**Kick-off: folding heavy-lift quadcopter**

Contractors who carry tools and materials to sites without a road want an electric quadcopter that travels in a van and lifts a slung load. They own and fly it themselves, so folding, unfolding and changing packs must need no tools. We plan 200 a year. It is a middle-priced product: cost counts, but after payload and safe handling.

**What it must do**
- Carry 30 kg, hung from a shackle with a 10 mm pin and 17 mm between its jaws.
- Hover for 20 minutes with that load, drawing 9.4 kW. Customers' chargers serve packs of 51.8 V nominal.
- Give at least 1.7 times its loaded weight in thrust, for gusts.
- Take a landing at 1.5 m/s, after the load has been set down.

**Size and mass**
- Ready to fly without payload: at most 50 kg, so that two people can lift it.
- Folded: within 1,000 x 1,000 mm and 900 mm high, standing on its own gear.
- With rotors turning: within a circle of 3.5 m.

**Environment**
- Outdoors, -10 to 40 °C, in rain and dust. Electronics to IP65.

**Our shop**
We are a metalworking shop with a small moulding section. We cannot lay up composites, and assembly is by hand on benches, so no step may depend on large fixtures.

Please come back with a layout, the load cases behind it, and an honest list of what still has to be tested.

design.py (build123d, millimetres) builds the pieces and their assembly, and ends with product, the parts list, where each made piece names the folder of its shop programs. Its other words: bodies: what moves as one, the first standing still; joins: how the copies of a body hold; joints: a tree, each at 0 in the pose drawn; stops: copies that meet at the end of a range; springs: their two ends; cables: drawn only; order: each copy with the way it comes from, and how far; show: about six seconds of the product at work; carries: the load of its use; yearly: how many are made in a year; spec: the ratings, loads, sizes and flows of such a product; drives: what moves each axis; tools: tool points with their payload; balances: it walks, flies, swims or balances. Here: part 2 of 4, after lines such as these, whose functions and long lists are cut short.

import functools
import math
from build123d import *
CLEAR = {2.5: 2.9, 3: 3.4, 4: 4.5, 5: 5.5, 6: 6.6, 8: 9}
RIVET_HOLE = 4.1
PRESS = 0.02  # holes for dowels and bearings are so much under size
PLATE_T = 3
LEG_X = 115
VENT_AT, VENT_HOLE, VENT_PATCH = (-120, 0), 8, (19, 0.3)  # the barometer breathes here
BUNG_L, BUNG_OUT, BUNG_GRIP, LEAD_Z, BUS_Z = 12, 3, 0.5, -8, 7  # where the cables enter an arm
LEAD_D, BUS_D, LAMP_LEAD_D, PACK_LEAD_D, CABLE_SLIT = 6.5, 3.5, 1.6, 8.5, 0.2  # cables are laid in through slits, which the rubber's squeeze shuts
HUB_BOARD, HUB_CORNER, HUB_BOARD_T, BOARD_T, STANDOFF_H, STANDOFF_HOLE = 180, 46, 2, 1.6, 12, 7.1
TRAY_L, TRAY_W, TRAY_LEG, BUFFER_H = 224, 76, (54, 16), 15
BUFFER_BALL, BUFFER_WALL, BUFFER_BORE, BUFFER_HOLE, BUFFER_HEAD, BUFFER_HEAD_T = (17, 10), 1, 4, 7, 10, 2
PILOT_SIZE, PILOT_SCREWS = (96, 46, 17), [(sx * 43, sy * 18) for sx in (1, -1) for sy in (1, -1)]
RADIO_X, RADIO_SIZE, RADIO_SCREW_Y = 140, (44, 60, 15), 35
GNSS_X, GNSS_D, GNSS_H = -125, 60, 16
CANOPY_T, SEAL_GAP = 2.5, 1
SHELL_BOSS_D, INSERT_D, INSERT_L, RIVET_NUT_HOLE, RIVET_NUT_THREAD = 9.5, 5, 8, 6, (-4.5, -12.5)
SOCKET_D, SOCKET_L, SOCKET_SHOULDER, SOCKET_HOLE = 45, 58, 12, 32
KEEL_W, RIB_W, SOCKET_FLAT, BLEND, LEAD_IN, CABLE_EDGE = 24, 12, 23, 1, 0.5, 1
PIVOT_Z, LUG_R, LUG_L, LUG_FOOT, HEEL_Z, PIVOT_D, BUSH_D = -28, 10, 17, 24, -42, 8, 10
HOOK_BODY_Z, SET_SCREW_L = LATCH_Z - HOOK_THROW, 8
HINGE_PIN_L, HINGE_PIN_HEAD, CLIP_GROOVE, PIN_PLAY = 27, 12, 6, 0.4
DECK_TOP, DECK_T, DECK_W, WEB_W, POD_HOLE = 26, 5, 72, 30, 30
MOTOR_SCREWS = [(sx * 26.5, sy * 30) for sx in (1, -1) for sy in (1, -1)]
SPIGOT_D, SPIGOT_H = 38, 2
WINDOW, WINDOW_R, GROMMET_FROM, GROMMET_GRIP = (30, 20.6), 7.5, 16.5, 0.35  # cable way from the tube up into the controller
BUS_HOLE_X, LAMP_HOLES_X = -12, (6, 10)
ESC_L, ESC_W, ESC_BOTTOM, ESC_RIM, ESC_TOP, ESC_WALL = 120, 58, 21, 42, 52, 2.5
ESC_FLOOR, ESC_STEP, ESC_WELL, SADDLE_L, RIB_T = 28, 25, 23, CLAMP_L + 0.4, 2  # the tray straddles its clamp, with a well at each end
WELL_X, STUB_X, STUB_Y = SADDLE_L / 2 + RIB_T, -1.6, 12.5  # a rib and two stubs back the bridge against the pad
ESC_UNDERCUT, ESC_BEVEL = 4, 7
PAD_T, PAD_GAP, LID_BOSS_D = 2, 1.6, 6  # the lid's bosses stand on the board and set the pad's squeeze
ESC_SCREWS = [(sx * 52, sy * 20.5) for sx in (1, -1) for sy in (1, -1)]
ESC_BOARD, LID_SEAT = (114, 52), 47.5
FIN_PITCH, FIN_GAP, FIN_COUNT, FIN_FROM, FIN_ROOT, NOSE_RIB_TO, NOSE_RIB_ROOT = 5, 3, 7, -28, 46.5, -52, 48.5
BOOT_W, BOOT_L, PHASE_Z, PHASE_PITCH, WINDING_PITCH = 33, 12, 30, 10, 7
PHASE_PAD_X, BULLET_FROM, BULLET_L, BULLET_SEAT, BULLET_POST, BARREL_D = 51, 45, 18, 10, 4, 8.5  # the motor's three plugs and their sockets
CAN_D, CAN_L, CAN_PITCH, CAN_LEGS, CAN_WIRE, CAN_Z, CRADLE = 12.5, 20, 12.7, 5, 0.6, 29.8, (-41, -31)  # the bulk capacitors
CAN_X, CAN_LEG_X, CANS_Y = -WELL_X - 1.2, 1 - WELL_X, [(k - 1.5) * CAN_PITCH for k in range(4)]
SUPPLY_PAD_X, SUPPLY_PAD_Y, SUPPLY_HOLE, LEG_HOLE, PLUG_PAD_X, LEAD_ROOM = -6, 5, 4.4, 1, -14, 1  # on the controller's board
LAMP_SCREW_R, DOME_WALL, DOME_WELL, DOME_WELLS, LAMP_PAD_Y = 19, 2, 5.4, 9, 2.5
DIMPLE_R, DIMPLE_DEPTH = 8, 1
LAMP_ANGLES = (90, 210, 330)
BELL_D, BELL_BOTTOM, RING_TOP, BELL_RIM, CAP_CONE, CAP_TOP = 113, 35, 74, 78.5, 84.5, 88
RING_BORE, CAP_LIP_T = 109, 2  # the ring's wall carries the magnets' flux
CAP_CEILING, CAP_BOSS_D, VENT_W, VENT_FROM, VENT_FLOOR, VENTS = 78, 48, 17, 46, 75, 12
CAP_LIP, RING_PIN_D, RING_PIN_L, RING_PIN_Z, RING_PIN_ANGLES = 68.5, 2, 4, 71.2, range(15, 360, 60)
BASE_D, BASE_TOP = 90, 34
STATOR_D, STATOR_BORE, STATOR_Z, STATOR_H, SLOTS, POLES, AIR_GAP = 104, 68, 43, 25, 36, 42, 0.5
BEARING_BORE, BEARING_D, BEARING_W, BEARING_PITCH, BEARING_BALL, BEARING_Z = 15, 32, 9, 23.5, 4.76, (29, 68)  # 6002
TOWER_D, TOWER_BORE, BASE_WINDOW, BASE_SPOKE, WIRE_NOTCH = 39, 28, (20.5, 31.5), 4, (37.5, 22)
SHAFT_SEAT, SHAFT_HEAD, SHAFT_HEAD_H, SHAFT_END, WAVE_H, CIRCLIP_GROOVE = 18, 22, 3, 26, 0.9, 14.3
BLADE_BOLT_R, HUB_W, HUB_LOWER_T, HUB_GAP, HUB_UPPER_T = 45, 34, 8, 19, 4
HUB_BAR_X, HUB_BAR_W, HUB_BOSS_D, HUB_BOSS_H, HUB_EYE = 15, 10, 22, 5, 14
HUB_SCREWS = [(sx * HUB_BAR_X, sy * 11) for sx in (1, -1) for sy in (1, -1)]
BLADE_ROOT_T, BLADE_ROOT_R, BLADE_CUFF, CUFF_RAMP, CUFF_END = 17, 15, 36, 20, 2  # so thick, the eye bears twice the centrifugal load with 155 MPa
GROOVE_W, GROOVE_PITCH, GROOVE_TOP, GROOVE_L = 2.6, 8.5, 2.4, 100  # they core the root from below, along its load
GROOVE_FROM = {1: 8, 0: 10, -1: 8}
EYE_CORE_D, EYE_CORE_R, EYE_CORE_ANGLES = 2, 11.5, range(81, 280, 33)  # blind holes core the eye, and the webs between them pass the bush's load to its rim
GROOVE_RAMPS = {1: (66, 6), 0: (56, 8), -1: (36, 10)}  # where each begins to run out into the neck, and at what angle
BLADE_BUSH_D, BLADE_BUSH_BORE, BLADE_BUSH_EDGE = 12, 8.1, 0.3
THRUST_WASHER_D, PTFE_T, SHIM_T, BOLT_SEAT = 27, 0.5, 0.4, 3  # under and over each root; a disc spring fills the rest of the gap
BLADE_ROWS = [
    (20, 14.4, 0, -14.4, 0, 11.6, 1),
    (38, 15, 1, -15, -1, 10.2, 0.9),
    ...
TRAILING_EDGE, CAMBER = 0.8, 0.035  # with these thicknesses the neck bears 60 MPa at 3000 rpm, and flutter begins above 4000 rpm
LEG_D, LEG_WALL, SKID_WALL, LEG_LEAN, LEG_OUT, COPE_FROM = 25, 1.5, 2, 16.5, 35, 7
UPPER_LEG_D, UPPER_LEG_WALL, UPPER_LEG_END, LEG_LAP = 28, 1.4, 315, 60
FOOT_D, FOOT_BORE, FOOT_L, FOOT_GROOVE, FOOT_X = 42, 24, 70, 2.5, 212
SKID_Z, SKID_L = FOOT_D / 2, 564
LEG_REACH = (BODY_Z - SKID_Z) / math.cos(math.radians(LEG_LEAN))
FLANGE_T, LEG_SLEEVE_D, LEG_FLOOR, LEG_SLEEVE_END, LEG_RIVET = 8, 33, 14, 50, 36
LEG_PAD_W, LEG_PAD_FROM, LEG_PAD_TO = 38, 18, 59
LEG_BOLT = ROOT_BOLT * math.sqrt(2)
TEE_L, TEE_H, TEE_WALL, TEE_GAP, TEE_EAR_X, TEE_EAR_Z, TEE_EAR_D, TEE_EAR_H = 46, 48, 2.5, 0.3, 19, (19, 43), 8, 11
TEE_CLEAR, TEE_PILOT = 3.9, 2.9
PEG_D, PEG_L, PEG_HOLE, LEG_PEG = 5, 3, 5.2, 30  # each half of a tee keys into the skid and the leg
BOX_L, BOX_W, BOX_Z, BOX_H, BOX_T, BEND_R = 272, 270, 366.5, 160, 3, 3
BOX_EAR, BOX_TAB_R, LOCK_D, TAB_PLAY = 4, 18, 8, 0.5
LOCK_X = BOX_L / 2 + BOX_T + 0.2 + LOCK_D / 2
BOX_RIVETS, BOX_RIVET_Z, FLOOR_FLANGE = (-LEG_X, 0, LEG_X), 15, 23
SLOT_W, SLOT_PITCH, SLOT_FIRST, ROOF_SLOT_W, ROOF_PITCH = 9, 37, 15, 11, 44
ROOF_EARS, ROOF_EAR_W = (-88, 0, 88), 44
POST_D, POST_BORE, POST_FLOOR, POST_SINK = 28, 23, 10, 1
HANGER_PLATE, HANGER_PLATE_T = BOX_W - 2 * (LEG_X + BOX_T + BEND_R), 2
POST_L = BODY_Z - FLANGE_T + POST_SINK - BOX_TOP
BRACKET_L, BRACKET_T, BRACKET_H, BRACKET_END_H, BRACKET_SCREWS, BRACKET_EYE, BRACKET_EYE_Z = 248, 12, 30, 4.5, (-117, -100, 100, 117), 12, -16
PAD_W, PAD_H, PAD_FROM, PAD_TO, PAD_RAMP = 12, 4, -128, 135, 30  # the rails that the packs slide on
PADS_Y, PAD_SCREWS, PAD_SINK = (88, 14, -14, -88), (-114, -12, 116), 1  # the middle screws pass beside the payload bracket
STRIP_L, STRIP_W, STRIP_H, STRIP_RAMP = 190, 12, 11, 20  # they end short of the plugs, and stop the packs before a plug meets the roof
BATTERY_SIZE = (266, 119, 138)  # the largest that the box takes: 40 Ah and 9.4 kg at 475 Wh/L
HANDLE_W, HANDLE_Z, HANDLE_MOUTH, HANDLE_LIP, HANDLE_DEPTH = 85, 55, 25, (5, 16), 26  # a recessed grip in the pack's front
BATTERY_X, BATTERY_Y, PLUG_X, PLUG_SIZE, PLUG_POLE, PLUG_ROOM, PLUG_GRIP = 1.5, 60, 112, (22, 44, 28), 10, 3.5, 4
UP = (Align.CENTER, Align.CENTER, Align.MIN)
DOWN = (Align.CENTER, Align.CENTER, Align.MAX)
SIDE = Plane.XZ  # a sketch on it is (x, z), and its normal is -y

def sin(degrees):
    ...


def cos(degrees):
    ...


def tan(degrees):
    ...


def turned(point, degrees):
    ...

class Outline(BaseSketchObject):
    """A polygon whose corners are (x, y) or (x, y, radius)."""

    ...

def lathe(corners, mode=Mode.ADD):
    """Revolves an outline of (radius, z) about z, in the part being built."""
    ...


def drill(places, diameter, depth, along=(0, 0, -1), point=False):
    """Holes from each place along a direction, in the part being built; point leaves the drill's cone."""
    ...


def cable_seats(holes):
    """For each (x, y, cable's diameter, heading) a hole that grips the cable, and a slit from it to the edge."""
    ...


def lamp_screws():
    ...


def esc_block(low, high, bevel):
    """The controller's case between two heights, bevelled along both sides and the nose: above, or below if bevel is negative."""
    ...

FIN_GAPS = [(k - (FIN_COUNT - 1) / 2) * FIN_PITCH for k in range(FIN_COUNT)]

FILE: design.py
def lead_windows():
    """Room over the control side, with its soldered leads, and over the posts of the phase sockets: the pad presses on the bridge."""
    with BuildSketch() as windows:
        with Locations((STUB_X, 0)):
            RectangleRounded(ESC_SCREWS[0][0] - LID_BOSS_D + STUB_X, ESC_BOARD[1] - 3, 3.2, align=(Align.MAX, Align.CENTER))
        with Locations((PHASE_PAD_X, 0)):
            RectangleRounded(PHASE_PITCH, 3 * PHASE_PITCH, 3.2)
    return windows.sketch


def make_controller_lid():
    with BuildPart() as lid:
        add(esc_block(ESC_RIM + PAD_GAP, ESC_TOP, ESC_BEVEL))
        with Locations([(x, y, ESC_RIM) for x, y in ESC_SCREWS]):
            Cylinder(LID_BOSS_D / 2, PAD_GAP, align=UP)
        for end, way, root, rows in ((FIN_FROM, 1, FIN_ROOT, FIN_GAPS), (NOSE_RIB_TO, -1, NOSE_RIB_ROOT, FIN_GAPS[1:-1])):
            with BuildSketch(Plane.XY.offset(root)):
                with Locations([(end + way * ESC_L / 2, y) for y in rows]):
                    SlotCenterToCenter(ESC_L, FIN_GAP)
            extrude(amount=ESC_TOP, mode=Mode.SUBTRACT)
        drill([(x, y, ESC_TOP) for x, y in ESC_SCREWS], CLEAR[3], ESC_TOP)
        drill([(x, y, ESC_TOP) for x, y in ESC_SCREWS], 6, ESC_TOP - LID_SEAT)
        extrude(Plane.XY.offset(ESC_RIM + PAD_GAP) * lead_windows(), amount=LEAD_ROOM, mode=Mode.SUBTRACT)
    return lid.part


def make_thermal_pad():
    """It leads the board's heat into the lid, and seals the rim."""
    with BuildPart() as pad:
        with BuildSketch():
            Rectangle(ESC_L, ESC_W)
            with Locations(ESC_SCREWS):
                Circle(LID_BOSS_D / 2, mode=Mode.SUBTRACT)
            add(lead_windows(), mode=Mode.SUBTRACT)
        extrude(amount=PAD_T)
    return pad.part


PHASES_Y = [k * PHASE_PITCH for k in (1, 0, -1)]
PHASE_POSTS, SUPPLY_PADS = [(PHASE_PAD_X, y) for y in PHASES_Y], [(SUPPLY_PAD_X, s * SUPPLY_PAD_Y) for s in (1, -1)]
CAN_HOLES = [(CAN_LEG_X, y + s * CAN_LEGS / 2) for y in CANS_Y for s in (1, -1)]


def make_controller_board():
    with BuildPart() as board:
        with BuildSketch():
            RectangleRounded(*ESC_BOARD, 3)
            for places, diameter in ((ESC_SCREWS, 3.2), (SUPPLY_PADS, SUPPLY_HOLE), (PHASE_POSTS, BULLET_POST + 0.2), (CAN_HOLES, LEG_HOLE)):
                with Locations(places):
                    Circle(diameter / 2, mode=Mode.SUBTRACT)
        extrude(amount=BOARD_T)
    return board.part


def make_wire_boot():
    """A rubber nose whose neck plugs the tray's notch, and whose bores grip the motor's leads; x = 0 is the tray's end."""
    with BuildPart() as boot:
        for x, wide, low, high in ((0, BOOT_W + 9, ESC_BOTTOM + 1, ESC_RIM + 4), (BOOT_L, BOOT_W, ESC_STEP - 0.5, PHASE_Z + 6)):
            with BuildSketch(Plane.YZ.offset(x)):
                with Locations((0, (low + high) / 2)):
                    RectangleRounded(wide, high - low, 2)
        loft()
        with Locations((0, 0, ESC_STEP)):
            Box(ESC_WALL, BOOT_W, ESC_RIM - ESC_STEP, align=(Align.MAX, Align.CENTER, Align.MIN))
        drill([(-ESC_WALL, y, PHASE_Z) for y in PHASES_Y], LEAD_D - BUNG_GRIP, BOOT_L + ESC_WALL, (1, 0, 0))
    return boot.part


def make_window_grommet():
    """It stops the cable way through tray, clamp and tube, and grips the five cables."""
    length, width = WINDOW
    holes = [*[(x, y, LEAD_D, math.copysign(90, y)) for x, y in SUPPLY_PADS], (BUS_HOLE_X, 0, BUS_D, 180), *[(x, 0, LAMP_LEAD_D, 0) for x in LAMP_HOLES_X]]
    with BuildPart() as grommet:
        with BuildSketch():
            RectangleRounded(length + 2 * GROMMET_GRIP, width + 2 * GROMMET_GRIP, WINDOW_R + GROMMET_GRIP)
            add(cable_seats(holes), mode=Mode.SUBTRACT)
        extrude(amount=BUNG_L)
    return grommet.part


def make_lamp_board():
    with BuildPart() as board:
        with BuildSketch():
            Circle(SOCKET_D / 2)
            with Locations(lamp_screws()):
                Circle(2.7 / 2, mode=Mode.SUBTRACT)
        extrude(amount=BOARD_T)
    return board.part


def dome_wells(grow, floor):
    """A ring of scallops; a screw stands in every third."""
    with BuildPart() as wells:
        with BuildSketch(Plane.XY.offset(floor)):
            with PolarLocations(LAMP_SCREW_R + 5, DOME_WELLS, LAMP_ANGLES[0]):
                SlotCenterToCenter(10, DOME_WELL + 2 * grow)
        extrude(amount=SOCKET_D / 2, taper=-1.5)
    return wells.part


def dome_body(inset):
    with BuildPart() as body:
        with Locations((0, 0, -1)):
            Sphere(SOCKET_D / 2 - inset)
        split(bisect_by=Plane.XY.offset(-inset), keep=Keep.TOP)
        with Locations((0, 0, SOCKET_D / 2 - 1 + DIMPLE_R - DIMPLE_DEPTH)):
            Sphere(DIMPLE_R + inset, mode=Mode.SUBTRACT)
        add(dome_wells(inset * 0.8, DOME_WALL - 3 * inset), mode=Mode.SUBTRACT)
    return body.part


def make_lamp_dome():
    with BuildPart() as dome:
        add(dome_body(0))
        add(dome_body(DOME_WALL), mode=Mode.SUBTRACT)
        drill([(x, y, DOME_WALL) for x, y in lamp_screws()], 2.7, DOME_WALL)
    return dome.part


# ======== Motor and propeller


def motor_base_outline():
    seat, low, high, top = (BEARING_D - PRESS) / 2, BEARING_Z[0] + BEARING_W, BEARING_Z[1], BEARING_Z[1] + BEARING_W
    foot, spigot, stator = DECK_TOP - SPIGOT_H, SPIGOT_D / 2 - 0.02, STATOR_BORE / 2 - 0.03
    return [(seat + 0.4, foot), (spigot - 0.4, foot), (spigot, foot + 0.4), (spigot, DECK_TOP), (BASE_D / 2 - 1, DECK_TOP), (BASE_D / 2, DECK_TOP + 1), (BASE_D / 2, BASE_TOP),
            (stator + 2.5, BASE_TOP), (stator + 2.5, STATOR_Z), (stator, STATOR_Z), (stator, high - 0.5), (stator - 0.5, high), (TOWER_D / 2, high), (TOWER_D / 2, top),
            (seat + 0.4, top), (seat, top - 0.4), (seat, high), (TOWER_BORE / 2, high), (TOWER_BORE / 2, low), (seat, low), (seat, foot + 0.4)]


def make_motor_base():
    inner, outer = BASE_WINDOW
    notch_r, notch_w = WIRE_NOTCH
    with BuildPart() as base:
        lathe(motor_base_outline())
        with BuildSketch():
            middle = (inner + outer) / 2
            sweep_angle = 60 - math.degrees((outer - inner + BASE_SPOKE) / middle)
            for k in range(6):
                SlotArc(Edge.make_circle(middle, Plane.XY, 60 * k - sweep_angle / 2, 60 * k + sweep_angle / 2), outer - inner)
            with Locations((-notch_r - 15, 0)):
                RectangleRounded(30, notch_w, 5.5)  # for the phase wires
            with Locations(MOTOR_SCREWS):
                Circle(2.5)
        extrude(amount=CAP_TOP, mode=Mode.SUBTRACT)
    return base.part


def motor_shaft_outline():
    """The inner rings slide on the journal, so the shaft goes in by hand and the wave washer preloads the pair."""
    journal, seat, head = BEARING_BORE / 2 - 0.007, SHAFT_SEAT / 2 + 0.025, SHAFT_HEAD / 2 - 0.02
    shoulder, clip, top = BEARING_Z[1] + BEARING_W + WAVE_H, BEARING_Z[0], CAP_TOP + SHAFT_HEAD_H
    return [(0, SHAFT_END), (journal - 0.5, SHAFT_END), (journal, SHAFT_END + 0.5), (journal, clip - 1.1), (CIRCLIP_GROOVE / 2, clip - 1.1), (CIRCLIP_GROOVE / 2, clip), (journal, clip),
            (journal, shoulder), (seat - 0.3, shoulder), (seat, shoulder + 0.8), (seat, CAP_TOP), (head, CAP_TOP), (head, top - 0.5), (head - 0.5, top), (0, top)]


def make_motor_shaft():
    with BuildPart() as shaft:
        lathe(motor_shaft_outline())
    return shaft.part


RING_PINS = [Plane((*turned((BELL_D / 2, 0), a), RING_PIN_Z), z_dir=(-cos(a), -sin(a), 0)) for a in RING_PIN_ANGLES]  # they key the ring to the cap


def ring_pin_holes():
    for pin in RING_PINS:
        drill([pin.origin], RING_PIN_D, RING_PIN_L + 1, pin.z_dir)


def bell_cap_outline():
    bore, rim, spigot, lip = SHAFT_SEAT / 2, BELL_D / 2, RING_BORE / 2 - 0.02, CAP_LIP
    return [(bore, CAP_CEILING), (CAP_BOSS_D / 2 + 2, CAP_CEILING), (spigot - CAP_LIP_T, VENT_FLOOR + 1), (spigot - CAP_LIP_T, lip), (spigot - 0.4, lip), (spigot, lip + 0.4), (spigot, RING_TOP),
            (rim, RING_TOP), (rim, BELL_RIM), (CAP_BOSS_D / 2, CAP_CONE), (CAP_BOSS_D / 2, CAP_TOP), (bore + 0.5, CAP_TOP), (bore, CAP_TOP - 0.5)]


def make_bell_cap():
    with BuildPart() as cap:
        lathe(bell_cap_outline())
        with BuildSketch(Plane.XY.offset(VENT_FLOOR)):
            with PolarLocations(VENT_FROM + 15, VENTS):
                RectangleRounded(30, VENT_W, 5.5)
        extrude(amount=CAP_TOP, mode=Mode.SUBTRACT)
        drill([(x, y, CAP_TOP) for x, y in HUB_SCREWS], 5, CAP_TOP - CAP_CEILING)
        ring_pin_holes()
    return cap.part


def flux_ring_outline():
    bore, rim, lip = RING_BORE / 2, BELL_D / 2, STATOR_D / 2 + 1
    return [(lip, BELL_BOTTOM), (lip + 1, BELL_BOTTOM), (rim, BELL_BOTTOM + 5), (rim, RING_TOP), (bore, RING_TOP), (bore, STATOR_Z), (lip, STATOR_Z)]


def make_flux_ring():
    with BuildPart() as ring:
        lathe(flux_ring_outline())
        ring_pin_holes()
    return ring.part


def make_magnet_set():
    with BuildPart() as magnets:
        with BuildSketch(Plane.XY.offset(STATOR_Z)):
            Circle(RING_BORE / 2 - 0.04)
            Circle(STATOR_D / 2 + AIR_GAP, mode=Mode.SUBTRACT)
            with PolarLocations(STATOR_D / 2 + AIR_GAP, POLES):
                Rectangle(2.6, 1.2, mode=Mode.SUBTRACT)
        extrude(amount=STATOR_H)
    return magnets.part


YOKE_R, SHOE_R = STATOR_BORE / 2 + 5, STATOR_D / 2 - 1.5


@functools.cache
def make_stator_core():
    with BuildPart() as core:
        with BuildSketch(Plane.XY.offset(STATOR_Z)):
            Circle(STATOR_D / 2)
            Circle(SHOE_R, mode=Mode.SUBTRACT)
            with PolarLocations(SHOE_R, SLOTS, 180 / SLOTS):
                Rectangle(6, 2, mode=Mode.SUBTRACT)
            with PolarLocations((YOKE_R + SHOE_R) / 2, SLOTS):
                Rectangle(SHOE_R - YOKE_R + 1, 3.6)
            Circle(YOKE_R)
            Circle(STATOR_BORE / 2, mode=Mode.SUBTRACT)
        extrude(amount=STATOR_H)
    return core.part


def make_stator_winding():
    low, high = STATOR_Z - 5, STATOR_Z + STATOR_H + 5
    with BuildPart() as winding:
        lathe([(YOKE_R + 0.3, low), (SHOE_R - 0.3, low, 3), (SHOE_R - 0.3, high, 3), (YOKE_R + 0.3, high)])
        with PolarLocations(SHOE_R, SLOTS, 180 / SLOTS):
            with Locations((0, 0, low)):
                Box(2 * (SHOE_R - YOKE_R - 1.5), 0.8, high - low, align=UP, mode=Mode.SUBTRACT)
        add(make_stator_core(), mode=Mode.SUBTRACT)
    return winding.part


def make_lower_hub():
    with BuildPart() as hub:
        with BuildSketch():
            SlotCenterToCenter(2 * BLADE_BOLT_R, HUB_W)
        extrude(amount=HUB_LOWER_T)
        with BuildSketch(Plane.XY.offset(HUB_LOWER_T)):
            with Locations((HUB_BAR_X, 0), (-HUB_BAR_X, 0)):
                RectangleRounded(HUB_BAR_W, HUB_W, 2)  # the folded blades stop on these bars
        extrude(amount=HUB_GAP)
        drill([(0, 0, 0)], SHAFT_HEAD, SHAFT_HEAD_H + 0.5, (0, 0, 1))
        drill([(x, y, 0) for x, y in HUB_SCREWS], CLEAR[5], HUB_LOWER_T + HUB_GAP, (0, 0, 1))
        drill([(s * BLADE_BOLT_R, 0, 0) for s in (1, -1)], 8, HUB_LOWER_T, (0, 0, 1))
    return hub.part


def make_upper_hub():
    bolts = [(s * BLADE_BOLT_R, 0) for s in (1, -1)]
    with BuildPart() as hub:
        with BuildSketch():
            SlotCenterToCenter(2 * BLADE_BOLT_R, HUB_W)
            Circle(HUB_EYE / 2, mode=Mode.SUBTRACT)
            for places, size in ((HUB_SCREWS, 5), (bolts, 8)):
                with Locations(places):
                    Circle(CLEAR[size] / 2, mode=Mode.SUBTRACT)
        extrude(amount=HUB_UPPER_T)
        with BuildSketch(Plane.XY.offset(HUB_UPPER_T)):
            with Locations(bolts):
                Circle(HUB_BOSS_D / 2)
        extrude(amount=HUB_BOSS_H)
        drill([(x, y, BOLT_SEAT) for x, y in bolts], HUB_EYE, HUB_UPPER_T + HUB_BOSS_H, (0, 0, 1))
    return hub.part


def make_blade_bush():
    with BuildPart() as bush:
        Cylinder(BLADE_BUSH_D / 2, HUB_GAP, align=UP)
        chamfer(bush.edges().filter_by(GeomType.CIRCLE), BLADE_BUSH_EDGE)
        Hole(BLADE_BUSH_BORE / 2)
    return bush.part


def section_point(row, s, side):
    """At share s of the chord, on the back (1), the mean line (0) or the face (-1) of a cambered section, which roundness blends into the oval of the neck."""
    x, lead_y, lead_z, trail_y, trail_z, thick, roundness = row
    chord = Vector(0, trail_y - lead_y, trail_z - lead_z)
    up = Vector(0, chord.Z, -chord.Y).normalized()
    naca = 5 * (0.2969 * s**0.5 - 0.126 * s - 0.3516 * s**2 + 0.2843 * s**3 - 0.1036 * s**4)
    shape = naca + roundness * (math.sqrt(s * (1 - s)) - naca)
    half = (thick - TRAILING_EDGE) * shape + TRAILING_EDGE / 2 * min(1, 4 * s**0.5)
    return Vector(x, lead_y, lead_z) + chord * s + up * (side * half + 4 * CAMBER * (1 - roundness) * chord.length * s * (1 - s))


def aerofoil(row):
    steps = [(1 - cos(180 * k / 10)) / 2 for k in range(11)]
    points = [*(section_point(row, s, 1) for s in reversed(steps)), *(section_point(row, s, -1) for s in steps[1:])]
    curve = Edge.make_spline(points, parameters=list(range(len(points))))
    nose = Vector(*row[:3])
    return Face(Wire([curve.trim(points[0], nose), curve.trim(nose, points[-1]), Edge.make_line(points[-1], points[0])]))


def blade_wing():
    with BuildPart() as wing:
        loft([aerofoil(row) for row in BLADE_ROWS])
    return wing.part


def blade_cuff():
    """It carries 5.3 kN; its end runs out into the neck on a ramp."""
    heel = BLADE_ROOT_R - 1.5  # leaves a flat for the gate
    with BuildPart() as cuff:
        with BuildSketch():
            Outline([(-BLADE_ROOT_R, -BLADE_ROOT_R, heel), (BLADE_CUFF, -BLADE_ROOT_R, 3), (BLADE_CUFF, BLADE_ROOT_R, 3), (-BLADE_ROOT_R, BLADE_ROOT_R, heel)])
        extrude(amount=BLADE_ROOT_T / 2, both=True, taper=1.5)
        for s in (1, -1):
            split(bisect_by=Plane((BLADE_CUFF, 0, s * CUFF_END), z_dir=(sin(CUFF_RAMP), 0, s * cos(CUFF_RAMP))), keep=Keep.BOTTOM)
    return cuff.part


def blade_cores():
    """The bush's hole, blind holes on a circle round it, and three grooves that begin beyond it and run out in the neck."""
    under = -BLADE_ROOT_T / 2 - 1
    with BuildPart() as cores:
        with BuildSketch(Plane.XY.offset(under)):
            with Locations([turned((EYE_CORE_R, 0), a) for a in EYE_CORE_ANGLES]):
                Circle(EYE_CORE_D / 2)
            for k, start in GROOVE_FROM.items():
                SlotCenterPoint(((start + GROOVE_L) / 2, k * GROOVE_PITCH), (GROOVE_L, k * GROOVE_PITCH), GROOVE_W)
        extrude(amount=GROOVE_TOP - under, taper=0.7)
        for k, (x, slope) in GROOVE_RAMPS.items():
            with Locations(Location((x, k * GROOVE_PITCH, GROOVE_TOP), (0, slope, 0))):
                Box(2 * GROOVE_L, 2 * GROOVE_W, 2 * BLADE_ROOT_T, align=UP, mode=Mode.SUBTRACT)
        with BuildSketch(Plane.XY.offset(BLADE_ROOT_T / 2)):
            Circle(BLADE_BUSH_D / 2 + 0.06)
        extrude(amount=-BLADE_ROOT_T, taper=-0.55)
    return cores.part


@functools.cache
def make_blade_ccw():
    """Its bolt is the z axis, its span +x, and its leading edge +y."""
    with BuildPart() as blade:
        add([blade_cuff(), blade_wing()])
        add(blade_cores(), mode=Mode.SUBTRACT)
    return blade.part


def make_blade_cw():
    with BuildPart() as blade:
        add(make_blade_ccw().mirror(Plane.XZ))
    return blade.part


# ======== Landing gear

LEG_WAY, LEG_SIDE = Vector(0, sin(LEG_LEAN), -cos(LEG_LEAN)), Vector(0, cos(LEG_LEAN), sin(LEG_LEAN))
LEG_BORE = UPPER_LEG_D + 0.1  # room for the adhesive
LEG_BOLTS = [turned((LEG_BOLT, 0), a) for a in (0, 90, 180, 270)]
UPPER_LEG_FROM, UPPER_LEG_TO = LEG_REACH - UPPER_LEG_END, LEG_REACH - LEG_FLOOR
LEG_L, LAP_RIVET = UPPER_LEG_FROM + LEG_LAP, UPPER_LEG_FROM + LEG_LAP / 2


def leg_plane(down):
    """Square to the leg, so far down from the flange's seat; +y is inboard."""
    return Plane(Vector(0, LEG_OUT, 0) + LEG_WAY * down, x_dir=(1, 0, 0), z_dir=LEG_WAY)


def make_leg_socket():
    tip, side = LEG_BOLT + 10, LEG_PAD_W / 2
    nose = [(side, LEG_PAD_TO, side), (-side, LEG_PAD_TO, side)]
    with BuildPart() as socket:
        with BuildSketch():
            Outline([(-side, LEG_PAD_FROM, 6), (side, LEG_PAD_FROM, 6), *nose])
        extrude(amount=-LEG_SLEEVE_END)
        with BuildSketch():
            Outline([(0, -tip, 7), (tip, 0, 7), (side, tip - side, 20), *nose, (-side, tip - side, 20), (-tip, 0, 7)])
        extrude(amount=-FLANGE_T)
        split(bisect_by=leg_plane(LEG_FLOOR), keep=Keep.BOTTOM)
        with BuildSketch(leg_plane(LEG_FLOOR)):
            Circle(LEG_SLEEVE_D / 2)
            Circle(LEG_BORE / 2, mode=Mode.SUBTRACT)
        extrude(amount=LEG_SLEEVE_END - LEG_FLOOR)
        add(Solid.make_cone(LEG_BORE / 2, LEG_BORE / 2 + LEAD_IN, LEAD_IN, leg_plane(LEG_SLEEVE_END - LEAD_IN)), mode=Mode.SUBTRACT)
        drill([(0, 0, -FLANGE_T)], POST_D + 0.1, POST_SINK, (0, 0, 1))
        drill([(0, 0, 0)], 6, FLANGE_T)
        drill([(x, y, 0) for x, y in LEG_BOLTS], 5, LEG_FLOOR + 2)
        drill([leg_plane(LEG_RIVET).origin], RIVET_HOLE, LEG_SLEEVE_D, LEG_SIDE)
    return socket.part


def make_leg():
    """Up from the skid's axis, which is x; its foot is coped to the skid."""
    with BuildPart() as leg:
        with BuildSketch(Plane.XY.offset(COPE_FROM)):
            Circle(LEG_D / 2)
            Circle(LEG_D / 2 - LEG_WALL, mode=Mode.SUBTRACT)
        extrude(amount=LEG_L - COPE_FROM)
        drill([(-LEG_D, 0, 0)], LEG_D, 2 * LEG_D, (1, 0, 0))
        drill([(0, 0, LAP_RIVET)], RIVET_HOLE, LEG_D, (0, 1, 0))
        drill([(0, -LEG_D, LEG_PEG)], PEG_HOLE, 2 * LEG_D, (0, 1, 0))
    return leg.part


def make_upper_leg():
    """The stouter half of a leg, which the leg tube is bonded into; z runs up from the skid's axis."""
    with BuildPart() as leg:
        with BuildSketch(Plane.XY.offset(UPPER_LEG_FROM)):
            Circle(UPPER_LEG_D / 2)
            Circle(UPPER_LEG_D / 2 - UPPER_LEG_WALL, mode=Mode.SUBTRACT)
        extrude(amount=UPPER_LEG_TO - UPPER_LEG_FROM)
        drill([(0, 0, z) for z in (LAP_RIVET, LEG_REACH - LEG_RIVET)], RIVET_HOLE, UPPER_LEG_D, (0, 1, 0))
    return leg.part


def make_skid():
    with BuildPart() as skid:
        with BuildSketch(Plane.YZ):
            Circle(LEG_D / 2)
            Circle(LEG_D / 2 - SKID_WALL, mode=Mode.SUBTRACT)
        extrude(amount=SKID_L / 2, both=True)
        drill([(s * LEG_X, -LEG_D, 0) for s in (1, -1)], PEG_HOLE, 2 * LEG_D, (0, 1, 0))
    return skid.part


def tee_tubes(radius, mode=Mode.ADD):
    with Locations(Rot(0, 90, 0)):
        Cylinder(radius, 2 * TEE_L, mode=mode)
    with Locations(Rot(-90, 0, 0)):
        Cylinder(radius, 2 * TEE_H, align=UP, mode=mode)


def make_tee_half():
    """The skid runs along x and the leg along y. Two halves face each other: each passes two screws and takes two."""
    outside, (low, high) = LEG_D / 2 + TEE_WALL, TEE_EAR_Z
    flange = [(TEE_L / 2, 10), (TEE_L / 2, low + 3), (outside + 1, low + 8), (outside + 1, high - 7), (TEE_L / 2, high - 2), (TEE_L / 2, TEE_H)]
    with BuildPart() as half:
        tee_tubes(outside)
        with BuildSketch():
            Outline([*flange, *[(-x, y) for x, y in reversed(flange)]])
        extrude(amount=TEE_GAP + TEE_WALL, taper=3)
        with BuildSketch():
            with Locations([(s * TEE_EAR_X, y) for s in (1, -1) for y in TEE_EAR_Z]):
                Circle(TEE_EAR_D / 2 - 0.1)
        extrude(amount=TEE_EAR_H, taper=1)
        tee_tubes(LEG_D / 2, Mode.SUBTRACT)
        with BuildSketch(Plane.XY.offset(LEG_D / 2 + 1)):
            with Locations((0, 0), (0, LEG_PEG)):
                Circle(PEG_D / 2 + 0.03)
        extrude(amount=-PEG_L - 1, taper=1)
        with BuildSketch(Plane.XY.offset(TEE_GAP)):
            with Locations((0, TEE_H)):
                Rectangle(TEE_L, 2 * TEE_H, align=(Align.CENTER, Align.MAX))
        extrude(amount=LEG_D, taper=1, mode=Mode.INTERSECT)
        with BuildSketch(Plane.XY.offset(TEE_EAR_H)):
            for side, diameter in ((1, TEE_CLEAR), (-1, TEE_PILOT)):
                with Locations([(side * TEE_EAR_X, y) for y in TEE_EAR_Z]):
                    Circle(diameter / 2)
        extrude(amount=-TEE_EAR_H, taper=0.55, mode=Mode.SUBTRACT)
    return half.part


def make_foot():
    rim, third = FOOT_D / 2, FOOT_L / 3
    grooves = [corner for z in (third, 2 * third) for corner in ((rim, z - 2.5), (rim - FOOT_GROOVE, z - 0.8), (rim - FOOT_GROOVE, z + 0.8), (rim, z + 2.5))]
    with BuildPart() as foot:
        lathe([(FOOT_BORE / 2, 0), (rim, 0, 1.5), *grooves, (rim, FOOT_L, 1.5), (FOOT_BORE / 2, FOOT_L)])
    return foot.part


# ======== Battery box


def hanger_post_outline():
    return [(CLEAR[6] / 2, 0), (POST_D / 2, 0), (POST_D / 2, POST_L - 0.5), (POST_D / 2 - 0.5, POST_L), (POST_BORE / 2, POST_L), (POST_BORE / 2, POST_FLOOR), (CLEAR[6] / 2, POST_FLOOR - (POST_BORE - CLEAR[6]) / 2 / tan(59))]


def make_hanger_post():
    with BuildPart() as post:
        lathe(hanger_post_outline())
    return post.part


def make_hanger_plate():
    """Under the roof, it reaches out to the side wall's bend, so that the wall hangs from the post and not from the lattice."""
    with BuildPart() as plate:
        with BuildSketch():
            RectangleRounded(HANGER_PLATE, HANGER_PLATE, 3)
            Circle(CLEAR[6] / 2, mode=Mode.SUBTRACT)
        extrude(amount=HANGER_PLATE_T)
    return plate.part


def slanted_slots(lines, width, field, turn=45):
    """Strips at 45 degrees that cross the u axis at each of lines, clipped to the field (u0, v0, u1, v1), and mirrored across u."""
    u0, v0, u1, v1 = field
    with BuildSketch() as slots:
        with Locations([(u, 0) for u in lines]):
            Rectangle(600, width, rotation=turn)
        with Locations((u0, v0)):
            Rectangle(u1 - u0, v1 - v0, align=Align.MIN, mode=Mode.INTERSECT)
        mirror(about=Plane.XZ)
    return slots.sketch


def diamond_slots(half_u, half_v, bar=7):
    """Four fields of slots that close into diamonds."""
    lines = [u for u in range(SLOT_FIRST, half_u + half_v - 12, SLOT_PITCH) if u > 2 * bar - 4]
    with BuildSketch() as slots:
        add(slanted_slots(lines, SLOT_W, (bar, bar + 1, half_u, half_v), -45))
        mirror(about=Plane.YZ)
    return slots.sketch


def roof_openings():
    with BuildSketch() as openings:
        add(slanted_slots([2 - k * ROOF_PITCH for k in range(4)], ROOF_SLOT_W, (-104, 12, 86, 116)))
        add(slanted_slots([30], ROOF_SLOT_W, (-104, 94, -60, 116), -45))
        add(slanted_slots([-6], ROOF_SLOT_W, (-104, 76, -60, 104), -45))
        add(slanted_slots([105], ROOF_SLOT_W, (50, 12, 86, 42), -45))
        with Locations([(PLUG_X, s * BATTERY_Y) for s in (1, -1)]):
            RectangleRounded(PLUG_SIZE[0] + 2 * PLUG_ROOM, PLUG_SIZE[1] + 2 * PLUG_ROOM, 3 + PLUG_ROOM)
        with GridLocations(2 * LEG_X, 2 * LEG_X, 2, 2):
            Circle(CLEAR[6] / 2)
        with Locations([(-BOX_L / 2 + BOX_T / 2, y) for y in ROOF_EARS]):
            Rectangle(BOX_T + 2 * TAB_PLAY, ROOF_EAR_W - 14 + 2 * TAB_PLAY)
    return openings.sketch


def side_openings():
    """In a side wall, from its middle."""
    with BuildSketch() as openings:
        add(diamond_slots(112, 57))
        with Locations([(x, BOX_RIVET_Z - BOX_H / 2) for x in BOX_RIVETS]):
            Circle(RIVET_HOLE / 2)
        with Locations((LOCK_X, 0)):
            Circle(LOCK_D / 2 + 0.1)
    return openings.sketch


def side_lugs():
    """The round tab for the lock rod, and two ears at the back."""
    with BuildSketch() as lugs:
        with Locations((BOX_L / 2, 0)):
            SlotCenterToCenter(2, 2 * BOX_TAB_R)
        with Locations([(-BOX_L / 2, z) for z in (32, -38)]):
            RectangleRounded(2 * BOX_EAR, 32, 3)
    return lugs.sketch


def roof_lugs():
    with BuildSketch() as lugs:
        with Locations([(-BOX_L / 2, y) for y in ROOF_EARS]):
            RectangleRounded(2 * BOX_EAR + 1, ROOF_EAR_W, 3)
    return lugs.sketch


def channel(half, high, way):
    """The section of a bent channel whose back lies on z = 0 and whose legs point toward way."""
    outside = BEND_R + BOX_T
    right = [(half - BOX_T, way * BOX_T, BEND_R), (half - BOX_T, way * high), (half, way * high), (half, 0, outside)]
    return [*right, *[(-y, *rest) for y, *rest in reversed(right)]]


def make_box_cover():
    """Roof and both side walls; the roof's top is z = 0."""
    with BuildPart() as cover:
        with BuildSketch(Plane.YZ):
            Outline(channel(BOX_W / 2, BOX_H, -1))
        extrude(amount=BOX_L / 2, both=True)
        extrude(roof_lugs(), amount=BOX_T, dir=(0, 0, -1))
        extrude(roof_openings(), amount=BOX_T, dir=(0, 0, -1), mode=Mode.SUBTRACT)
        for side in (1, -1):
            wall = Plane((0, side * BOX_W / 2, -BOX_H / 2), x_dir=(1, 0, 0), z_dir=(0, -1, 0))
            extrude(wall * side_lugs(), amount=BOX_T, dir=(0, -side, 0))
            extrude(wall * side_openings(), amount=BOX_T, dir=(0, -side, 0), mode=Mode.SUBTRACT)
    return cover.part


FLOOR_HALF, BACK_HALF, FLANGE_FROM = BOX_W / 2 - BOX_T, 122, -BOX_L / 2 + 10


PAD_HOLES = [(x, y) for y in PADS_Y for x in PAD_SCREWS]


def floor_openings():
    with BuildSketch() as openings:
        add(diamond_slots(104, 104, 16))
        with Locations([(0, y) for y in BRACKET_SCREWS]):
            Circle(CLEAR[5] / 2)
    return openings.sketch

def back_wall():
    """Across y and up from the floor's underside, above its bend; three tabs stand in the roof's slots."""
    with BuildSketch() as wall:
        with Locations((0, BEND_R + BOX_T)):
            Rectangle(2 * BACK_HALF, BOX_H - 2 * BOX_T - BEND_R, align=(Align.CENTER, Align.MIN))
        with Locations([(y, BOX_H) for y in ROOF_EARS]):
            Rectangle(ROOF_EAR_W - 14, 2 * BOX_T, align=(Align.CENTER, Align.MAX))
        with Locations((0, BOX_H / 2)):
            add(diamond_slots(112, 57), mode=Mode.SUBTRACT)
    return wall.sketch


def make_box_floor():
    """Floor, back wall and two flanges for the rivets; its underside is z = 0."""
    back, bend = -BOX_L / 2, BEND_R + BOX_T
    with BuildPart() as floor:
        with BuildSketch(Plane.YZ.offset(FLANGE_FROM)):
            Outline(channel(FLOOR_HALF, FLOOR_FLANGE, 1))
        extrude(amount=BOX_L / 2 - FLANGE_FROM)
        with BuildSketch(SIDE):
            Outline([(FLANGE_FROM, 0), (FLANGE_FROM, BOX_T), (back + BOX_T, BOX_T, BEND_R), (back + BOX_T, bend), (back, bend), (back, 0, bend)])
        extrude(amount=BACK_HALF, both=True)
        extrude(Plane.YZ.offset(back) * back_wall(), amount=BOX_T, dir=(1, 0, 0))
        extrude(floor_openings(), amount=BOX_T, dir=(0, 0, 1), mode=Mode.SUBTRACT)
        drill([(x, -BOX_W / 2, BOX_RIVET_Z) for x in BOX_RIVETS], RIVET_HOLE, BOX_W, (0, 1, 0))
        drill([(x, y, BOX_T) for x, y in PAD_HOLES], 3, BOX_T)
    return floor.part


def make_box_door():
    with BuildPart() as door:
        with BuildSketch():
            RectangleRounded(BOX_W, BOX_H, 4)
            with Locations((BOX_W / 2, 0), (-BOX_W / 2, 0)):
                Rectangle(2 * (BOX_T + TAB_PLAY), 2 * (BOX_TAB_R + TAB_PLAY), mode=Mode.SUBTRACT)
            add(diamond_slots(112, 57), mode=Mode.SUBTRACT)
        extrude(amount=BOX_T)
    return door.part


LOCK_THREAD = 12


def lock_rod_outline():
    shoulder = BOX_W / 2 - 0.2
    half = [(LOCK_D / 2, shoulder), (1.9, shoulder), (1.9, shoulder + 2), (2.5, shoulder + 2), (2.5, shoulder + LOCK_THREAD - 0.6), (1.9, shoulder + LOCK_THREAD), (0, shoulder + LOCK_THREAD)]
    return [*half, *[(r, -z) for r, z in reversed(half)]]


def make_lock_rod():
    with BuildPart() as rod:
        lathe(lock_rod_outline())
    return rod.part


def make_payload_bracket():
    """A beam across the floor, with an eye for the shackle; it hangs from z = 0."""
    end, low = BRACKET_L / 2, -BRACKET_END_H
    with BuildPart() as bracket:
        with BuildSketch(Plane.YZ):
            Outline([(end, 0), (-end, 0), (-end, low, 2), (0, -BRACKET_H - 0.5, 20), (end, low, 2)])
            with Locations((0, BRACKET_EYE_Z)):
                Circle(BRACKET_EYE / 2, mode=Mode.SUBTRACT)
        extrude(amount=BRACKET_T / 2, both=True)
        drill([(0, y, 0) for y in BRACKET_SCREWS], 5, BRACKET_H)
    return bracket.part


def make_battery_pad():
    """A slippery rail, ramped at its ends; a pack slides on two of them with 20 N."""
    ramp, mouth = PAD_H / tan(PAD_RAMP), SUNK_HEAD / 2 + PAD_SINK
    with BuildPart() as pad:
        with BuildSketch(SIDE):
            Outline([(PAD_FROM, 0), (PAD_TO, 0), (PAD_TO - ramp, PAD_H), (PAD_FROM + ramp, PAD_H)])
        extrude(amount=PAD_W / 2, both=True)
        with Locations([(x, 0, PAD_H) for x in PAD_SCREWS]):
            CounterSinkHole(CLEAR[3] / 2, mouth, counter_sink_angle=90)
    return pad.part


def make_guide_strip():
    """On the side walls and under the roof, these keep the packs from shifting; y stands off the wall, and both ends are ramped."""
    end, ramp = STRIP_L / 2, (STRIP_H - 1) / tan(STRIP_RAMP)
    with BuildPart() as strip:
        with BuildSketch():
            Outline([(-end, 0), (end, 0), (end, 1), (end - ramp, STRIP_H, 20), (ramp - end, STRIP_H, 20), (-end, 1)])
        extrude(amount=STRIP_W)
    return strip.part


# ======== Bought parts

KEY = {2.5: 2, 3: 2.5, 4: 3, 5: 4, 6: 5, 8: 6}
CAP_HEAD = {2.5: 4.5, 3: 5.5, 4: 7, 5: 8.5, 6: 10, 8: 13}
SUNK_HEAD = 6.72  # ISO 10642 M3


def key_socket(across, top, depth):
    with BuildSketch(Plane.XY.offset(top), mode=Mode.PRIVATE) as hexagon:
        RegularPolygon(across / 2, 6, major_radius=False)
    extrude(hexagon.sketch, amount=-depth, mode=Mode.SUBTRACT)


def make_cap_screw(size, length):
    head, tip = CAP_HEAD[size] / 2, size / 10
    with BuildPart() as screw:
        lathe([(0, -length), (size / 2 - tip, -length), (size / 2, tip - length), (size / 2, 0), (head, 0), (head, size - tip), (head - tip, size), (0, size)])
        key_socket(KEY[size], size, 0.55 * size)
    return screw.part


def make_button_screw(size, length):
    head, high, tip = 0.95 * size, 0.55 * size, size / 10
    with BuildPart() as screw:
        lathe([(0, -length), (size / 2 - tip, -length), (size / 2, tip - length), (size / 2, 0), (head, 0), (head, 0.15 * high), (0.65 * head, high, 0.5 * size), (0, high)])
        key_socket(KEY[size - 1], high, 0.6 * high)
    return screw.part


def make_sunk_screw(length):
    with BuildPart() as screw:
        lathe([(0, -length), (1.2, -length), (1.5, 0.3 - length), (1.5, 1.5 - SUNK_HEAD / 2), (SUNK_HEAD / 2, 0), (0, 0)])
        key_socket(2, 0, 1.1)
    return screw.part


def make_set_screw():
    with BuildPart() as screw:
        lathe([(0, -SET_SCREW_L), (1.5, -SET_SCREW_L), (2, 0.5 - SET_SCREW_L), (2, 0), (0, 0)])
        key_socket(2, 0, 2.3)
    return screw.part


def make_tapping_screw():
    with BuildPart() as screw:
        lathe([(0, -22), (0.35, -22), (1.75, -19.2), (1.75, 0), (3.3, 0), (3.3, 2.9, 1.2), (0, 2.9)])
        with Locations((0, 0, 2.9)):
            Box(3.6, 0.8, 2.9, mode=Mode.SUBTRACT)
            Box(0.8, 3.6, 2.9, mode=Mode.SUBTRACT)
    return screw.part


def make_spring_pin():
    with BuildPart() as pin:
        lathe([(0.6, 0), (RING_PIN_D / 2, 0), (RING_PIN_D / 2, RING_PIN_L - 0.35), (0.85, RING_PIN_L), (0.6, RING_PIN_L)])
    return pin.part


def make_bulk_capacitor():
    """It lies along x in the tray's cradle, with its legs bent up through the board."""
    with BuildPart() as can:
        with BuildSketch(Plane.YZ.offset(CAN_X)):
            Circle(CAN_D / 2)
        extrude(amount=-CAN_L)
        for s in (1, -1):
            with BuildLine() as leg:
                FilletPolyline([(x, s * CAN_LEGS / 2, z) for x, z in ((CAN_X - 1, 0), (CAN_LEG_X, 0), (CAN_LEG_X, ESC_RIM + 0.8 - CAN_Z))], radius=0.8)
            with BuildSketch(Plane((CAN_X - 1, s * CAN_LEGS / 2, 0), z_dir=(1, 0, 0))):
                Circle(CAN_WIRE / 2)
            sweep(path=leg.line)
    return can.part


def make_phase_socket():
    """Its barrel lies along x, and its post stands in the board."""
    under = ESC_RIM - BOARD_T - PHASE_Z
    with BuildPart() as socket:
        with BuildSketch(Plane.YZ.offset(BULLET_FROM - 1)):
            Circle(BARREL_D / 2)
        extrude(amount=BULLET_SEAT + 1)
        with Locations((PHASE_PAD_X, 0, 0)):
            Cylinder(BULLET_POST / 2 + 1, under, align=UP)
            Cylinder(BULLET_POST / 2, under + BOARD_T + 0.8, align=UP)
        drill([(BULLET_FROM, 0, 0)], LEAD_D - 2 * PRESS, BULLET_SEAT, (1, 0, 0))
    return socket.part


def make_phase_plug():
    """A sprung contact, and a cup for the lead."""
    with BuildPart() as plug:
        lathe([(0, 0), (LEAD_D / 2 - 1, 0), (LEAD_D / 2, 1.5), (LEAD_D / 2, BULLET_L), (SUPPLY_HOLE / 2, BULLET_L), (SUPPLY_HOLE / 2, BULLET_SEAT + 2), (0, BULLET_SEAT + 2)])
    return plug.part


def make_ring(outside, bore, high):
    with BuildPart() as ring:
        Cylinder(outside / 2, high, align=UP)
        Hole(bore / 2)
    return ring.part


def make_bearing_ring(outer):
    """The balls are drawn as a bead on the outer ring, which lies in the inner ring's race"""
    with BuildPart() as ring:
        add(make_ring(BEARING_D, BEARING_PITCH - 2.5, BEARING_W) if outer else make_ring(BEARING_PITCH - 3.1, BEARING_BORE, BEARING_W))
        with Locations((0, 0, BEARING_W / 2)):
            Torus(BEARING_PITCH / 2, BEARING_BALL / 2 + (0 if outer else 0.03), mode=Mode.ADD if outer else Mode.SUBTRACT)
    return ring.part


def make_dowel(diameter, length):
    with BuildPart() as dowel:
        Cylinder(diameter / 2, length, align=UP)
        chamfer(dowel.edges().filter_by(GeomType.CIRCLE), diameter / 10)
    return dowel.part


def make_vent_patch():
    with BuildPart() as patch:
        Cylinder(VENT_PATCH[0] / 2, VENT_PATCH[1], align=UP)
    return patch.part


def make_insert():
    with BuildPart() as insert:
        Cylinder(INSERT_D / 2, INSERT_L, align=DOWN)
        Hole(2)
    return insert.part


BLIND_RIVET_D = 4  # body diameter
BLIND_RIVET_GRIP, LAP_RIVET_GRIP, BOX_RIVET_GRIP = 4.15, 3.2, 2 * BOX_T  # the stacks, with the hollow of a tube's wall
BLIND_RIVET_HEAD = 8.4  # head diameter
BLIND_RIVET_RIM = 0.59  # thickness of the head's rim, over the sheet
BLIND_RIVET_CROWN = 1.7  # height of the head over the sheet
BLIND_RIVET_SINK = 0.0  # depth of the 120 degree countersink, 0 for a dome head
BLIND_RIVET_BULB = 5.8  # diameter of the set blind end
BLIND_RIVET_MANDREL = 2.45  # mandrel diameter


def make_blind_rivet_body(grip):
    bore, back = BLIND_RIVET_MANDREL / 2, -grip
    with BuildPart() as body:
        with BuildSketch(Plane.XZ):
            with BuildLine():
                Polyline((BLIND_RIVET_HEAD / 2, BLIND_RIVET_RIM), (BLIND_RIVET_HEAD / 2, 0), (BLIND_RIVET_D / 2, -BLIND_RIVET_SINK), (BLIND_RIVET_D / 2, back))
                Spline((BLIND_RIVET_D / 2, back), (BLIND_RIVET_BULB / 2, back - 0.4 * BLIND_RIVET_D), (0.54 * BLIND_RIVET_D, back - BLIND_RIVET_D), tangents=((1, 0), (-0.2, -1)))  # swollen by the mandrel
                Polyline((0.54 * BLIND_RIVET_D, back - BLIND_RIVET_D), (bore, back - BLIND_RIVET_D), (bore, BLIND_RIVET_CROWN))
                ThreePointArc((bore, BLIND_RIVET_CROWN), (0.32 * BLIND_RIVET_HEAD, BLIND_RIVET_RIM + 0.72 * (BLIND_RIVET_CROWN - BLIND_RIVET_RIM)), (BLIND_RIVET_HEAD / 2, BLIND_RIVET_RIM))
            make_face()
        revolve(axis=Axis.Z)
    return body.part


def make_blind_rivet_mandrel(grip):
    top, tail = 0.3 * BLIND_RIVET_CROWN, -grip - BLIND_RIVET_D
    with BuildPart() as mandrel:
        with Locations((0, 0, (top + tail) / 2)):
            Cylinder(BLIND_RIVET_MANDREL / 2, top - tail)  # broken off inside the head
        with Locations((0, 0, tail - 0.2 * BLIND_RIVET_D)):
            Cylinder(0.46 * BLIND_RIVET_D, 0.4 * BLIND_RIVET_D)
        fillet(mandrel.edges().group_by(Axis.Z)[0], 0.25 * BLIND_RIVET_D)
    return mandrel.part


DISC_SPRING_OD = 25  # outside
DISC_SPRING_ID = 12.2  # inside
DISC_SPRING_T = 0.7  # thickness
DISC_SPRING_L0 = 1.6  # height, unloaded
DISC_SPRING_H0 = 0.9  # height of the cone, travel to flat


def make_disc_spring_disc():
    with BuildPart() as disc:
        with BuildSketch(Plane.XZ):  # the cone's section; T is measured upright, so that L0 = H0 + T
            Polygon((DISC_SPRING_OD / 2, 0), (DISC_SPRING_OD / 2, DISC_SPRING_T), (DISC_SPRING_ID / 2, DISC_SPRING_L0), (DISC_SPRING_ID / 2, DISC_SPRING_H0), align=None)
            fillet(vertices(), 0.12 * DISC_SPRING_T)
        revolve(axis=Axis.Z)
    return disc.part


def make_rivet_nut():
    """Its far end is closed, so no water follows the screw; the neck that folds is drawn straight"""
    body, (neck, floor) = RIVET_NUT_HOLE / 2 - 0.05, RIVET_NUT_THREAD
    with BuildPart() as nut:
        lathe([(2.35, SEAL_GAP), (4.5, SEAL_GAP), (4.5, 0), (body, 0), (body, floor - 2, 0.5), (0, floor - 2), (0, floor), (2, floor), (2, neck), (2.35, neck)])
    return nut.part


def make_pivot_bush():
    with BuildPart() as bush:
        lathe([(PIVOT_D / 2, 1), (7.5, 1), (7.5, 0), (BUSH_D / 2, 0), (BUSH_D / 2, -4), (BUSH_D / 2 - 0.2, -4.5), (PIVOT_D / 2, -4.5)])
    return bush.part


def make_e_clip():
    with BuildPart() as clip:
        with BuildSketch():
            Circle(6)
            Circle(CLIP_GROOVE / 2, mode=Mode.SUBTRACT)
            Outline([(0, 2.6), (3, 2.6), (7, 3.2), (7, -3.2), (3, -2.6), (0, -2.6)], mode=Mode.SUBTRACT)
            with PolarLocations(3, 2, 115, 260):
                Circle(1.6, mode=Mode.SUBTRACT)
        extrude(amount=0.7)
    return clip.part


def make_circlip():
    with BuildPart() as clip:
        with BuildSketch():
            with Locations((0, 0.4)):
                Circle(CIRCLIP_GROOVE / 2 + 1.8)
            with Locations((-3.2, -8.2), (3.2, -8.2)):
                Circle(1.9)
                Circle(0.85, mode=Mode.SUBTRACT)
            Circle(CIRCLIP_GROOVE / 2, mode=Mode.SUBTRACT)
            Rectangle(3.3, 12, align=(Align.CENTER, Align.MAX), mode=Mode.SUBTRACT)
        extrude(amount=1)
    return clip.part


def make_wave_washer():
    rise = (WAVE_H - 0.25) / 2
    rims = [Edge.make_spline([(*turned((radius, 0), a), rise + rise * cos(3 * a)) for a in range(0, 360, 10)], periodic=True) for radius in (7.6, 10)]
    with BuildPart() as washer:
        extrude(Face.make_surface_from_curves(*rims), amount=0.25, dir=(0, 0, 1))
    return washer.part


def make_knurled_nut():
    with BuildPart() as nut:
        lathe([(2.5, 0), (5, 0), (5, 6.5), (10, 6.5), (10, 11.5), (2.5, 11.5)])
    return nut.part


def make_tube_plug():
    bore = LEG_D / 2 - SKID_WALL
    ribs = [corner for z in (-2, -5, -8, -11) for corner in ((bore - 1.2, z), (bore + 0.045, z), (bore + 0.045, z - 0.9), (bore - 1.2, z - 0.9))]
    with BuildPart() as plug:
        lathe([(0, 4), (LEG_D / 2, 4, 2), (LEG_D / 2, 0), (bore - 1.2, 0), *ribs, (bore - 1.2, -13), (bore - 2.8, -13), (bore - 2.8, 1), (0, 1)])
    return plug.part


CABLE_GLAND_D = 16  # entry thread, major diameter
CABLE_GLAND_TL = 8  # length of the entry thread, from the hexagon
CABLE_GLAND_RING = 1  # sealing ring under the hexagon, squeezed
CABLE_GLAND_S = 19  # spanner size of body and dome nut
CABLE_GLAND_H = 23  # height above the panel, tightened
CABLE_GLAND_HEX = 5.5  # top of the body's hexagon above the panel
CABLE_GLAND_NECK = 16.1  # neck inside the dome nut
CABLE_GLAND_SEAL = 13.2  # outside of the seal
CABLE_GLAND_CMAX = 10  # thickest cable
CABLE_GLAND_NS = 22  # spanner size of the locknut
CABLE_GLAND_NT = 5  # thickness of the locknut
CABLE_GLAND_PANEL = 2  # panel between sealing ring and locknut


def cable_gland_helper(s, z, h):
    with BuildPart() as hexagon:
        with Locations((0, 0, z)):
            Cylinder(0.578 * s, h, align=(Align.CENTER, Align.CENTER, Align.MIN))
        chamfer(hexagon.faces().sort_by(Axis.Z)[-1].edges(), 0.05 * s)
        with BuildSketch(Plane.XY.offset(z)):
            RegularPolygon(s / 2, 6, major_radius=False)
        extrude(amount=h, mode=Mode.INTERSECT)
    return hexagon.part


def make_cable_gland_body():
    r, top, end = CABLE_GLAND_D / 2, 0.66 * CABLE_GLAND_H, CABLE_GLAND_RING - CABLE_GLAND_TL
    with BuildPart() as body:
        add(cable_gland_helper(CABLE_GLAND_S, CABLE_GLAND_RING, CABLE_GLAND_HEX - CABLE_GLAND_RING))
        with BuildSketch(Plane.XZ):  # entry thread below, neck for the dome nut above
            Polygon((0, end), (r - 0.7, end), (r, end + 0.7), (r, CABLE_GLAND_RING + 0.5), (CABLE_GLAND_NECK / 2, CABLE_GLAND_RING + 0.5), (CABLE_GLAND_NECK / 2, top), (0, top), align=None)
        revolve(axis=Axis.Z)
        with BuildSketch(Plane.XZ):  # cable bore, and the pocket of the seal
            Polygon((0, -CABLE_GLAND_TL - 1), (CABLE_GLAND_CMAX / 2 + 0.4, -CABLE_GLAND_TL - 1), (CABLE_GLAND_CMAX / 2 + 0.4, CABLE_GLAND_HEX), (CABLE_GLAND_SEAL / 2, CABLE_GLAND_HEX), (CABLE_GLAND_SEAL / 2, top + 1), (0, top + 1), align=None)
        revolve(axis=Axis.Z, mode=Mode.SUBTRACT)
    return body.part


def make_cable_gland_seal():
    with BuildPart() as seal:
        with BuildSketch(Plane.XZ):
            Polygon((CABLE_GLAND_CMAX / 2, CABLE_GLAND_HEX), (CABLE_GLAND_SEAL / 2 - 0.05, CABLE_GLAND_HEX), (CABLE_GLAND_SEAL / 2 - 0.05, 0.7 * CABLE_GLAND_H), (CABLE_GLAND_CMAX / 2 + 0.6, 0.93 * CABLE_GLAND_H), (CABLE_GLAND_CMAX / 2, 0.93 * CABLE_GLAND_H), align=None)
        revolve(axis=Axis.Z)
        with BuildSketch():  # the sealing ring under the hexagon
            Circle(CABLE_GLAND_S / 2)
            Circle(CABLE_GLAND_D / 2 + 0.1, mode=Mode.SUBTRACT)
        extrude(amount=CABLE_GLAND_RING)
    return seal.part


def make_cable_gland_dome_nut():
    low, mouth = CABLE_GLAND_HEX + 1, CABLE_GLAND_CMAX / 2 + 0.7
    with BuildPart() as nut:
        add(cable_gland_helper(CABLE_GLAND_S, low, 0.64 * CABLE_GLAND_H - low))
        with BuildSketch(Plane.XZ):  # the rounded dome
            with BuildLine():
                Polyline((0, low), (0.48 * CABLE_GLAND_S, low), (0.48 * CABLE_GLAND_S, 0.7 * CABLE_GLAND_H))
                RadiusArc((0.48 * CABLE_GLAND_S, 0.7 * CABLE_GLAND_H), (mouth + 0.5, CABLE_GLAND_H), -0.42 * CABLE_GLAND_S)
                Polyline((mouth + 0.5, CABLE_GLAND_H), (0, CABLE_GLAND_H), (0, low))
            make_face()
        revolve(axis=Axis.Z)
        with BuildSketch(Plane.XZ):  # thread, then the cone that squeezes the seal
            Polygon((0, low - 1), (CABLE_GLAND_NECK / 2 + 0.05, low - 1), (CABLE_GLAND_NECK / 2 + 0.05, 0.67 * CABLE_GLAND_H), (CABLE_GLAND_SEAL / 2, 0.7 * CABLE_GLAND_H + 0.1), (mouth, 0.93 * CABLE_GLAND_H), (mouth, CABLE_GLAND_H + 1), (0, CABLE_GLAND_H + 1), align=None)
        revolve(axis=Axis.Z, mode=Mode.SUBTRACT)
    return nut.part


def make_cable_gland_locknut():
    with BuildPart() as nut:
        add(cable_gland_helper(CABLE_GLAND_NS, CABLE_GLAND_PANEL, CABLE_GLAND_NT), rotation=(180, 0, 0))
        Cylinder(CABLE_GLAND_D / 2 + 0.05, 4 * CABLE_GLAND_H, mode=Mode.SUBTRACT)
    return nut.part


def make_buffer():
    """A hollow ball between two necks, whose heads are pulled through the top plate and the tray; its middle is z = 0."""
    (across, high), neck, head = BUFFER_BALL, BUFFER_HOLE / 2, BUFFER_HEAD / 2
    seat, under, top = BUFFER_H / 2, BUFFER_H / 2 + PLATE_T, BUFFER_H / 2 + PLATE_T + BUFFER_HEAD_T
    with BuildPart() as buffer:
        lathe([(0, 0), (head, 0), (head, seat), (neck, seat), (neck, under), (head, under), (head, under + 0.5), (neck, top), (0, top)])
        mirror(about=Plane.XY)
        for less, mode in ((0, Mode.ADD), (2 * BUFFER_WALL, Mode.SUBTRACT)):
            with BuildSketch(SIDE):
                SlotOverall(across - less, high - less)
                split(bisect_by=Plane.YZ)
            revolve(axis=Axis.Z, mode=mode)
        Hole(BUFFER_BORE / 2)
    return buffer.part


def make_flight_controller():
    length, width, high = PILOT_SIZE
    with BuildPart() as pilot:
        with BuildSketch():
            RectangleRounded(length, width, 4)
        extrude(amount=3)
        Box(length - 20, width, high, align=UP)
        Box(38, 38, high + 14, align=UP)  # the damped and heated inertial units
        with Locations([(x, y, high) for x in (-29, 29) for y in (-14, 0, 14)]):
            Box(5, 10, 8, mode=Mode.SUBTRACT)  # sockets
        drill([(x, y, 3) for x, y in PILOT_SCREWS], CLEAR[3], 3)
    return pilot.part


def make_radio():
    length, width, high = RADIO_SIZE
    with BuildPart() as radio:
        Box(length, width, high, align=UP)
        with BuildSketch():
            SlotCenterToCenter(2 * RADIO_SCREW_Y, 10, rotation=90)
        extrude(amount=3)
        with Locations((-length / 2, 0, high / 2)):
            Box(8, 10, 5, mode=Mode.SUBTRACT)  # socket
        drill([(0, s * RADIO_SCREW_Y, 3) for s in (1, -1)], CLEAR[3], 3)
    return radio.part


def make_gnss_receiver():
    with BuildPart() as puck:
        lathe([(2, 0), (GNSS_D / 2, 0), (GNSS_D / 2, GNSS_H, 6), (0, GNSS_H), (0, 8), (2, 8)])
    return puck.part


def make_battery():
    length, width, high = BATTERY_SIZE
    with BuildPart() as battery:
        with BuildSketch(Plane.YZ):
            with Locations((0, high / 2)):
                RectangleRounded(width, high, 5)
        extrude(amount=length / 2, both=True)
        for start, tall in ((0, HANDLE_MOUTH), (HANDLE_LIP[0], HANDLE_MOUTH + HANDLE_LIP[1])):
            with BuildSketch(Plane.YZ.offset(length / 2 - start)):
                with Locations((0, HANDLE_Z + tall / 2)):
                    RectangleRounded(HANDLE_W, tall, 6)
            extrude(amount=start - HANDLE_DEPTH, mode=Mode.SUBTRACT)
        with Locations((PLUG_X - BATTERY_X, 0, high)):
            Box(PLUG_SIZE[0] - 6, PLUG_SIZE[1] - 6, 12, align=DOWN, mode=Mode.SUBTRACT)  # socket
    return battery.part
